Subject: Hand tweezers for 150 mm wafers

Hello,

Our cleanroom operators carry 150 mm silicon wafers by hand between cassette, chuck and microscope. We need tweezers that hold a wafer by its edge without marking it. We expect to use 2,000 a year.

The wafers follow SEMI M1: 150 mm across, 0.675 mm thick, about 28 g, with a 57.5 mm flat. The tweezers may touch only the outer 7 mm of the front face and the outer 12 mm of the back. A wafer must go in squarely and to the same depth every time. Some wafers lie flat on a bench or chuck. In the cassettes they sit at 4.76 mm pitch; the wafer below stays in place, and the tool may use no more than 2 mm of the gap above it.

The jaws should open by themselves to at least 5 mm. A pinch of 15 N or less must hold a wafer level, and a 20 N pinch must not bend the tool for good. Nor should an end-on bump of 10 N against a cassette. Gloved fingers, sometimes wet, must stay at least 40 mm from the wafer's edge.

The tweezers are used all shift, so please keep them under 40 g. Our storage pouches take 150 mm of length. They are washed in deionised water and isopropanol, and some wafers come off a hotplate at 200 °C. Nothing on the tool may flake, rust or shed grease.

A precision sheet metal shop will make them. It will build simple forming tools for this job, but not a blanking die for each outline.

Regards,
Cleanroom equipment purchasing

# The design

**A wafer held by its last few millimetres**

The wafer weighs 0.27 N, but its centre hangs far in front of the jaws. The lower jaw can reach at most 12 mm under it, so the wafer wants to tip over that jaw's front edge. The upper jaw must hold the rim down, and that force sizes the tool. The other loads are a 20 N pinch and a 10 N end-on bump.

I let the lower jaw, a flat paddle, run 9.2 mm from tip to stops. A short bevel on its front puts the tipping edge 1 mm behind the tip, 65.8 mm from the wafer's centre. The moment is 0.273 × 65.8 = 18 N mm. The upper jaw presses as far back as 5.54 mm behind that edge, so it needs 18 / 5.54 = 3.2 N. A paddle 3 mm shorter would leave a lever of 2.5 mm and need about 7.5 N.

**Two welded arms, no pivot**

A pivot with a separate spring adds pieces that rub and hold liquid. One strip folded at the heel avoids the joint, but a fold line 0.5° out of square turns the second arm by 1° and throws its jaw 2 mm sideways. Two separate arms can be lined up on pins and then joined, so I choose those. They lie flat on each other over the last 10 mm, with one 4 mm spot weld in the middle.

The tool is 135 mm long. The serrated grip starts 57 mm behind the tip, which leaves about 47 mm between fingers and wafer. A longer heel end would give the hand more leverage; the pouch would allow at most 15 mm more.

Serrations alone would not keep a wet glove from sliding further forward, towards a wafer that may be at 200 °C. So each grip has a finger stop ahead of them: two tabs, 9 mm apart and 3.5 mm high, folded outward from its edges. A ridge left standing in the sheet would be only 2 − 1.8 = 0.2 mm high. Fingers must stay 9.2 + 3.0 + 40 = 52.2 mm behind the tip, since the corner at an end of the flat can reach 3.0 mm past the wafer stops. The tabs' rear faces stand at 55 mm. A round fingertip 13 mm wide reaches 6.5 − √(6.5² − 4.5²) = 1.8 mm between them, to 53.2 mm. Laid down, the tool rests on the lower tabs and the end of the heel, which keeps the paddle 8 mm clear of the bench.

**Stiff in the hand, soft at the heel**

The hand presses 48.7 mm ahead of the heel's kink and the jaw sits about 119.5 mm ahead of it, so only part of the pinch reaches the wafer. The arm's thickness decides how much.

- An even 1.8 mm arm, 10 mm wide, needs about 20 N just to move its jaw the 2.7 mm to the wafer (6EIδ / a²(3L − a)). The pair would also weigh about 45 g.
- An even 0.8 mm arm closes with 1.8 N but passes on only 22 % of any further pinch. Holding the wafer then takes 1.8 + 3.2 / 0.22 = 16 N, over the limit.

So the thickness varies: 1.8 mm through the grip, 0.8 mm in a short spring ahead of the heel, and 0.5 mm at the head. The bending gathers near the heel and the grip acts as a lever. I estimate 2.4 N to close and about a third of the rest reaching the wafer, so 13 N holds it level.

At 20 N the jaw presses with an estimated 5.6 N. The moment at the heel is 20 × 48.7 − 5.6 × 119.5 = 305 N mm. On a section 10.6 × 0.8 mm that gives 270 MPa.

**Steel that springs without hardening**

Both arms are stainless steel 316L, quarter hard, with a yield of 515 MPa. It needs no coating in water and isopropanol, and its low carbon suits the weld. A hardenable stainless would be a better spring but stains more easily and needs heat treatment, which can warp a 0.5 mm head. Most plastics soften at 200 °C, and plastic jaw tips would add a joint.

**Setting the opening so that it stays**

Each arm turns outward by 2.9° at the heel, which opens the jaws 6.0 mm. Spread over the 9 mm spring, that angle would be an arc of 178 mm radius and strain the skin by 0.22 %. Yield is at 0.27 %, so the arc would spring straight again. I use a tight kink of 5 mm radius instead, coined in the die.

A second kink, 30 mm behind the tip, turns each head 3° towards the other. The jaws touch tip first and come flat as the pinch bends the arms. This kink also lets the paddle lie at a low angle to a bench while the handle is raised.

**Getting under the wafer and stopping it**

The middle of a wafer's rim lies 0.34 mm above the bench. The paddle is eased underneath to 0.35 mm at its tip, and the bevel on top takes the nose down to 0.1 mm, well below that. The front edge is convex, 45 mm in radius, so the middle enters first.

Two stops, 24.4 mm apart inside, square the wafer to the tool. Between them the rim bulges back 1 mm over free paddle. Welded pins would add parts and crevices, so the stops are folded up from the head's own margins. Each is 2 mm wide and stands 2.5 mm above the paddle. A 10 N bump at the top of one gives 10 × 2.75 / (2 × 0.5² / 6) = 330 MPa.

**Eight toes instead of one lip**

The upper head folds down into a crossbar and forward into toes. The toes' undersides lie 3.5 mm below the head plate, which therefore clears the stops by 1 mm even with no wafer in the jaws.

One lip 28.4 mm wide would be hard to make level all along. Seven slots of 1.6 mm divide it into eight fingers 2.15 mm wide, which can be levelled one by one. They also cut the contact width to 17.2 mm and let rinse water drain.

The toes are short, with 1.2 mm of flat underside to press with. Toes 1 mm longer would reach 7.7 mm into the front face across an end of the wafer's flat, where 7 mm is allowed. The lever of 5.54 mm is the same for both, as it runs to the rear of that underside.

**Making 2,000 pairs without a blanking die**

The laser cuts each finished outline from 2 mm sheet, with holding ears. Milling thins the outer face only, so the inner face stays one smooth surface to clamp on. The upper arm's slots are milled while its head is flat. The lower arm's bevel is ground before folding, because the stops would stand in the wheel's way.

One press stroke per arm then folds the jaw and coins the kinks and serrations; a second folds the finger stop the other way. This asks for inside radii of one thickness at the folds, a relief beside each stop, and straight grooves open at both ends. The reliefs beside the finger stop leave 4.9 mm of the grip's width, which at a 20 N pinch bears 5.6 × 50.5 / (4.9 × 1.8² / 6) = 107 MPa. Each arm has 39 grooves at 1 mm pitch, 0.21 mm deep, for wet gloves. No parts are bought in.

**Assembly**

1. Deburr and degrease both arms.
2. Lay the lower arm in the fixture, serrations down, and the upper arm on it against the same pins.
3. Spot weld the heel and dress it flush.
4. Pinch the pair hard once, set the opening on a 6 mm gauge and level the toes.
5. Blast matt, passivate and wash.

**Check against the brief**

- Front face, outer 7 mm: met, 4.9 mm at most on the round rim and on the flat, and about 6.7 mm across an end of the flat. Whether the bare steel marks it is to be tested.
- Back, outer 12 mm: met, 10.2 mm on the round rim and just under 12 mm across an end of the flat. Both count from the tip, though the bevel keeps its first 1 mm off the wafer.
- Square entry to one depth: partly met; the two stops give it on the round rim. On the flat the wafer's edge stops 1 mm further forward, and across an end of the flat it sits askew. Can the buyer's operators always turn the flat away from the tweezers?
- Gap above the wafer below, 2 mm: met only while the paddle, 0.5 mm thick, is held up to the wafer. Jaws that open evenly about a wafer take (6.0 − 0.675) / 2 + 0.5 = 3.2 mm, so operators must be told to keep the paddle up as they let go.
- Opening of 5 mm: met, 6.0 mm as set.
- Level wafer at 15 N: to be tested; estimate 13 N.
- 20 N pinch: met by calculation, 270 MPa against 515.
- 10 N bump: met by calculation for the stops, 330 MPa, and for the toes, 10 × 3.5 / (2.95 × 0.5² / 6) = 285 MPa at most, in the crossbar's upper fold. The 0.1 mm nose may dent and is to be tested.
- Fingers 40 mm away: met on the serrations, 57 − 9.2 − 3.0 = 45 mm from the nearest corner of the wafer. Against the finger stops a 13 mm fingertip is still 53.2 − 9.2 − 3.0 = 41 mm from it, but a narrower or softer one reaches further. That is to be measured on gloved hands; if it falls short, the tabs must move back. Whether a wet glove can ride over the stops is to be tested.
- Length 150 mm: met, 135 mm.
- Mass 40 g: met, 28.5 g from the volume and 32 g in the specification.
- 200 °C: met; the bare steel bears 350 °C.
- No flakes, rust or grease: met on the open faces, which are bare steel; to be tested in the welded lap.
- Pick-up from a bench: partly met. The handle must be raised about 7° to keep the lower finger stop off the bench, where the paddle alone would ask for 5°. That leaves only about 6 mm under the middle of the lower grip, so a finger 13 mm thick beneath it asks for about 12°. A loose wafer slides at about 0.08 N, so it needs something behind it. Can the buyer fit benches and chucks with a low stop for the far rim?
- 2,000 a year without blanking dies: met as to the dies, since the laser cuts every outline. Whether the shop can mill and press 4,000 arms a year is to be settled with it.

These weak spots remain:

- The closed upper jaw stands 4 mm above the wafer, in a gap of 4.1 mm, so it cannot open under a wafer in the slot above. Cassettes must be emptied from the top and filled from the bottom. Can the buyer's operators always keep to that order?
- At about 45 N the grips meet, with an estimated 505 MPa in the spring. That margin is small, hence the hard pinch before setting.
- Prising the jaws apart bends the arms, which must then be reset by hand.
- The welded lap cannot be washed inside. If its test shows rust or residue, the arms must be joined at the heel without a lap, since a weld all round its edge would soften the root of the spring.

The three questions to the buyer are still open.

design.py (build123d, millimetres) builds the pieces and their assembly, and ends with product, the parts list, where each made piece names the folder of its shop programs. Its other words: bodies: what moves as one, the first standing still; joins: how the copies of a body hold; joints: a tree, each at 0 in the pose drawn; stops: copies that meet at the end of a range; order: each copy with the way it comes from, and how far; show: about six seconds of the product at work; flexes: a piece that bends as the hinge; yearly: how many are made in a year; spec: the ratings, loads, sizes and flows of such a product.

FILE: design.py
"""Tweezers for 150 mm wafers: two stainless arms, spot welded at the heel."""
from itertools import pairwise
from math import radians, sin, sqrt, tan

from build123d import *


# Outline. Each arm has the paddle's tip at x = 0, the grip's inner face on z = 0 and its outer face up.
LENGTH = 135
HEAD_W = 28.4
HEAD_END = 16.8
FLANK = [(HEAD_END, HEAD_W / 2, 0.8), (20.3, 4.8, 10), (34, 3.1, 50), (75, 6.2, 280), (108, 4.4, 250), (LENGTH, 5.8, 5.3)]  # x, y, radius
EDGE_R = 0.75
EDGE_TOP = 1.85  # the round runs out above the grip, and so meets it at a slight crease

# Thickness
TIP_T = 0.35  # the paddle is eased underneath to slip under a wafer
HEAD_T = 0.5
BOW_T = 1.2
GRIP_T = 1.8
SPRING_T = 0.8
HEEL_T = 0.55
LEAD_IN = 4
NECK_X = 17
GRIP_X = 42
GRIP_END = 98
SPRING_X = 116
BLEND = 2  # each way from a change of slope

# Set: each arm has two tight kinks, which the die coins so that they do not spring back.
KINK_R = 5
HEEL_X = 125  # behind it the arms lie flat on each other for the weld
SPREAD = 2.9  # degrees between each grip and the heel
BOW_X = 30
BOW = 3  # degrees by which each head turns back, so that the jaws lie flat on a wafer once the squeeze has bent the arms

# Serrations
GROOVES = 39
GROOVE_X = 57.3
GROOVE_PITCH = 1
CREST_R = 0.45
ROOT_R = 0.15
GROOVE_SLOPE = 50  # degrees, where crest and root meet

# Finger stops: ahead of the serrations, a tab at either edge of each grip is folded outward.
GUARD_X = 52
GUARD_L = 3  # the rear faces must stand well behind x = 52.2, as a fingertip bulges between the tabs
GUARD_H = 3.5  # above the grip
GUARD_GAP = 9
GUARD_R = 1
GUARD_RELIEF = 1

# Folds
BEND_R = 0.5
FOLD_DRAFT = 3  # degrees short of square

# Upper jaw
CROSSBAR_X = 7
CROSSBAR_H = 2
DROP = 4  # top of the head plate to the underside of the toes
TOE = 1.7  # short, to stay on the wafer's outer 7 even across an end of its flat
TOE_R = 0.8
FINGERS = 8
SLOT_W = 1.6
FINGER_PITCH = (HEAD_W + SLOT_W) / FINGERS

# Lower jaw: paddle and stops take a 150 mm wafer, 0.675 thick (SEMI M1).
PADDLE = 9.2
PADDLE_R = 45
PADDLE_CORNER_R = 1
NOSE_T = 0.1  # a bevel on top brings the front edge well below the middle of a wafer's rim
BEVEL = 1  # short, since a level wafer tips about its crest
STOP_H = 3
STOP_W = 2
RELIEF = 0.5
STOP_ROOT = PADDLE - BEND_R - RELIEF / 5
STOP_Y = (HEAD_W - STOP_W) / 2

# Head and heel lie at an angle to the grip.
HEAD = Pos(BOW_X, 0, 0) * Rot(0, -BOW, 0) * Pos(-BOW_X, 0, 0)
HEEL = Pos(HEEL_X, 0, 0) * Rot(0, -SPREAD, 0) * Pos(-HEEL_X, 0, 0)

# Stations of the outer face: x and thickness
STATIONS = [(NECK_X, HEAD_T), (BOW_X, BOW_T), (GRIP_X, GRIP_T), (GRIP_END, GRIP_T), (SPRING_X, SPRING_T), (HEEL_X, SPRING_T), (LENGTH, HEEL_T)]
UPPER_STATIONS = [(PADDLE, HEAD_T), *STATIONS]
LOWER_STATIONS = [(0, TIP_T), (LEAD_IN, HEAD_T), *STATIONS]

# Middle lines of the folds: x and z
LEAN = tan(radians(FOLD_DRAFT))
TOE_Z = 1.5 * HEAD_T - DROP
FINGER_LINE = [(PADDLE, HEAD_T / 2), (CROSSBAR_X + HEAD_T / 2 + (DROP - HEAD_T) * LEAN, HEAD_T / 2),
               (CROSSBAR_X + HEAD_T / 2, TOE_Z), (CROSSBAR_X - TOE, TOE_Z)]
STOP_LINE = [(STOP_ROOT, HEAD_T / 2), (PADDLE + HEAD_T / 2, HEAD_T / 2),
             (PADDLE + HEAD_T / 2 + STOP_H * LEAN, HEAD_T - STOP_H)]


def bowed(x, z):
    """Where a point of the flat arm's side lies once the arm is bowed."""
    point = ((HEAD if x < BOW_X else HEEL if x > HEEL_X else Pos()) * Pos(x, 0, z)).position
    return point.X, point.Z


def plan():
    """The outline of both arms, with the head still square."""
    with BuildSketch() as outline:
        with BuildLine():
            FilletPolyline((0, HEAD_W / 2), *[c[:2] for c in FLANK], (LENGTH, 0), radius=[c[2] for c in FLANK])
            mirror(about=Plane.XZ)
            Line((0, -HEAD_W / 2), (0, HEAD_W / 2))
        make_face()
    return outline.sketch


def blended(stations, place=bowed, kinks=(BOW_X, HEEL_X)):
    """A line through the stations, each set down by place, with an arc at each change of slope."""
    corners = [Vector(place(*s)) for s in stations]
    turns = [u.get_angle(v) for u, v in pairwise(b - a for a, b in pairwise(corners))]
    radii = [KINK_R if x in kinks else BLEND / tan(radians(a / 2)) for (x, _), a in zip(stations[1:], turns)]
    with BuildLine() as path:
        FilletPolyline(*corners, radius=radii)
    return path.wire()


def side(stations):
    """The side of an arm: a thick grip that runs down to the head and to the spring."""
    outer = blended(stations)
    inner = blended([(x, 0) for x in (stations[0][0], BOW_X, HEEL_X, stations[-1][0])])
    with BuildSketch(Plane.XZ) as profile:
        with BuildLine():
            add([outer, inner])
            Line(outer @ 0, inner @ 0)
            Line(outer @ 1, inner @ 1)
        make_face()
    return profile.sketch


def fold(line):
    """The side of a folded part of the head."""
    with BuildSketch(Plane.XZ) as profile:
        with BuildLine():
            FilletPolyline(*[bowed(*p) for p in line], radius=BEND_R + HEAD_T / 2)
        trace(line_width=HEAD_T)
    return profile.sketch


def finger_stop():
    """A strip across the grip with both ends folded outward."""
    top = GRIP_T + GUARD_H
    with BuildPart() as guard:
        with BuildSketch(Plane.YZ.offset(GUARD_X)):
            with Locations((0, top)):
                RectangleRounded(GUARD_GAP + 2 * GRIP_T, 2 * top, 2 * GRIP_T)
            with Locations((0, top + GRIP_T)):
                RectangleRounded(GUARD_GAP, 2 * top, GRIP_T, mode=Mode.SUBTRACT)
            Rectangle(HEAD_W, 2 * top, mode=Mode.INTERSECT)
        extrude(amount=GUARD_L)
        fillet(guard.edges().filter_by(Axis.Y).group_by(Axis.Z)[-1], GUARD_R)
    return guard.part


def arm(stations):
    """Heel, spring, serrated grip with its finger stop, neck and flat head."""
    web = GUARD_GAP - 2 * GRIP_T - RELIEF  # the reliefs reach just past the fold
    with BuildSketch() as groove:
        with BuildLine():
            crest = JernArc((-(CREST_R + ROOT_R) * sin(radians(GROOVE_SLOPE)), 0), (1, 0), CREST_R, -GROOVE_SLOPE)
            root = JernArc(crest @ 1, crest % 1, ROOT_R, 2 * GROOVE_SLOPE)
            next_crest = JernArc(root @ 1, root % 1, CREST_R, -GROOVE_SLOPE)
            Line(next_crest @ 1, crest @ 0)
        make_face()
    with BuildPart() as body:
        with BuildSketch(Plane.XY.offset(EDGE_TOP)):
            add(plan())
        extrude(amount=-2 * EDGE_TOP)
        fillet(body.edges().group_by(Axis.Z)[-1], EDGE_R)
        extrude(side(stations), HEAD_W, both=True, mode=Mode.INTERSECT)
        with BuildSketch(Plane.XZ):
            with Locations((GROOVE_X, GRIP_T)), GridLocations(GROOVE_PITCH, 0, GROOVES, 1, align=Align.MIN):
                add(groove.sketch)
        extrude(amount=HEAD_W, both=True, mode=Mode.SUBTRACT)
        with BuildSketch():
            with Locations((GUARD_X + GUARD_L / 2, 0)), GridLocations(0, HEAD_W + web, 1, 2):
                RectangleRounded(GUARD_L + 2 * GUARD_RELIEF, HEAD_W, GUARD_RELIEF / 2)
        extrude(amount=2 * GRIP_T, both=True, mode=Mode.SUBTRACT)
        add(finger_stop())
    return body.part


def slots():
    """The round-ended slots between the fingers, seen from the front."""
    with BuildSketch(Plane(HEAD * Plane.YZ.location)) as row:
        with Locations((0, HEAD_T - CROSSBAR_H - DROP)), GridLocations(FINGER_PITCH, 0, FINGERS - 1, 1):
            SlotOverall(2 * DROP, SLOT_W, rotation=90)
    return row.sketch


def paddle(end):
    """The lower head: a convex paddle whose margins run back to end and give the stops, each with a round-ended relief."""
    with BuildSketch() as head:
        Circle(PADDLE_R, align=(Align.MIN, Align.CENTER))
        Rectangle(2 * end, HEAD_W, mode=Mode.INTERSECT)
        fillet(head.vertices().filter_by_position(Axis.X, 1, LEAD_IN), PADDLE_CORNER_R)
        with Locations((STOP_ROOT, 0)):
            Rectangle(LENGTH, 2 * (STOP_Y - RELIEF) - STOP_W, align=(Align.MIN, Align.CENTER))
        with Locations((STOP_ROOT + PADDLE / 2, 0)), GridLocations(0, 2 * STOP_Y - STOP_W - RELIEF, 1, 2):
            SlotCenterToCenter(PADDLE, RELIEF, mode=Mode.SUBTRACT)
    return head.sketch


def bevel():
    """What the bevel takes off the paddle's front edge, on the wafer's side."""
    depth = TIP_T - NOSE_T
    with BuildPart() as ring:
        with BuildSketch(Plane.XZ):
            Polygon((2 * BEVEL, -depth), (-BEVEL / 5, 1.2 * depth), (-BEVEL, -depth), align=None)
        revolve(axis=Axis((PADDLE_R, 0, 0), (0, 0, 1)))
        Box(PADDLE, 2 * HEAD_W, DROP, mode=Mode.INTERSECT)
    return HEAD * ring.part


def make_upper_arm():
    with BuildPart() as upper:
        # Crossbar and toes, slotted into fingers
        extrude(fold(FINGER_LINE), HEAD_W / 2, both=True)
        fillet(upper.faces().sort_by(Axis.X)[0].edges().sort_by(SortBy.LENGTH)[:2], TOE_R)
        extrude(slots(), PADDLE, mode=Mode.SUBTRACT)
        add(arm(UPPER_STATIONS))
    return upper.part


def make_lower_arm():
    with BuildPart() as lower:
        add(arm(LOWER_STATIONS))
        extrude(HEAD * paddle(STOP_ROOT), HEAD_W, both=True, mode=Mode.INTERSECT)
        add(bevel(), mode=Mode.SUBTRACT)
        stop = extrude(fold(STOP_LINE), STOP_W / 2, both=True, mode=Mode.PRIVATE)
        with GridLocations(0, 2 * STOP_Y, 1, 2):
            add(stop)
    return lower.part


# The tweezers lie on the lower finger stop and the end of the heel, with the heels face to face.
MEET_Z = GUARD_H + GRIP_T
SLOPE = 3  # degrees by which the lower grip then runs down to the heel
REST_X = GUARD_X + GUARD_L - GUARD_R
REST = Pos(REST_X, 0, 0) * Rot(0, SLOPE, 0) * Pos(-REST_X, 0, 0)
LOWER = REST * Location((0, 0, MEET_Z), (180, 0, 0))
UPPER = REST * Location((HEEL_X, 0, MEET_Z), (0, 2 * SPREAD, 0)) * Pos(-HEEL_X, 0, 0)

if __name__ == "__main__":
    assembly = Compound(children=[
        LOWER * make_lower_arm(),  # Lower arm-1
        UPPER * make_upper_arm(),  # Upper arm-1
    ])

FLEX = 2.88  # degrees by which the arms close until the toes meet the paddle
SQUEEZE = 20  # newtons on the grips: the toes then press with 5.6, where a level wafer needs 3.2
THUMB = (UPPER * Pos(GROOVE_X + GROOVE_PITCH * (GROOVES - 1) / 2, 0, GRIP_T)).position
WAFER_D = 150
WAFER_CENTRE = (LOWER * HEAD * Pos(PADDLE - sqrt((WAFER_D / 2) ** 2 - (STOP_Y - STOP_W / 2) ** 2), 0, 0)).position
PADDLE_FACE = (LOWER * HEAD * Pos(PADDLE / 2, 0, 0)).position
PADDLE_WAY = [tan(radians(BOW + SLOPE)), 0, 1]
HINGE = [*(UPPER * Pos(HEEL_X, 0, 0)).position]
# The sheet is quarter hard (yield 515 MPa), where the grade alone means soft
STEEL = {"material": "stainless steel 316L", "finish": "matt stainless steel"}

product = {
    "name": "Wafer handling tweezers, 150 mm",
    "yearly": 2000,
    "pieces": {"Lower arm": {"folder": "lower_arm", **STEEL}, "Upper arm": {"folder": "upper_arm", **STEEL}},
    "bodies": {"lower": ["Lower arm-1"], "upper": ["Upper arm-1"]},
    # One 4 mm spot weld in the middle of the heel's flat, made in a jig and dressed flush
    # The welded pair is pinched hard once, then set by hand on a gauge to an opening of 6
    "joins": [["Upper arm-1", "Lower arm-1", "weld"]],
    # Both arms are leaf springs that give half each and spring back, while the heel stays shut
    "joints": [{"name": "fingers", "type": "hinge", "on": "lower", "moves": "upper", "flexes": "Upper arm-1",
                "at": HINGE, "axis": [0, -1, 0], "range": [0, FLEX]}],
    "stops": [{"joint": "fingers", "at": FLEX, "between": ["Upper arm-1", "Lower arm-1"]}],
    "order": [{"put": ["Lower arm-1"]}, {"put": ["Upper arm-1"], "from": [0, 0, 1], "travel": 20}],
    "show": [{"move": {"fingers": FLEX}, "seconds": 1.5}, {"move": {"fingers": 0}, "seconds": 1.5}] * 2,
    "spec": {"size": [LENGTH, HEAD_W, 19], "grams": 32, "wafer": WAFER_D,
             "range_c": [15, 350],  # what the steel bears
             "mates": [["Lower arm-1", "wafer 150", PADDLE_FACE, PADDLE_WAY]],  # the paddle takes only the wafer's rim
             "wetted": ["Lower arm-1", "Upper arm-1"], "meets": ["deionised water", "isopropanol"],
             "loads": [{"joint": "fingers", "newtons": SQUEEZE},
                       {"on": "Upper arm-1", "newtons": SQUEEZE, "way": [0, 0, -1], "at": THUMB},
                       {"on": "Lower arm-1", "newtons": 0.3, "way": [0, 0, -1], "at": WAFER_CENTRE}]},  # the weight of a level wafer
}
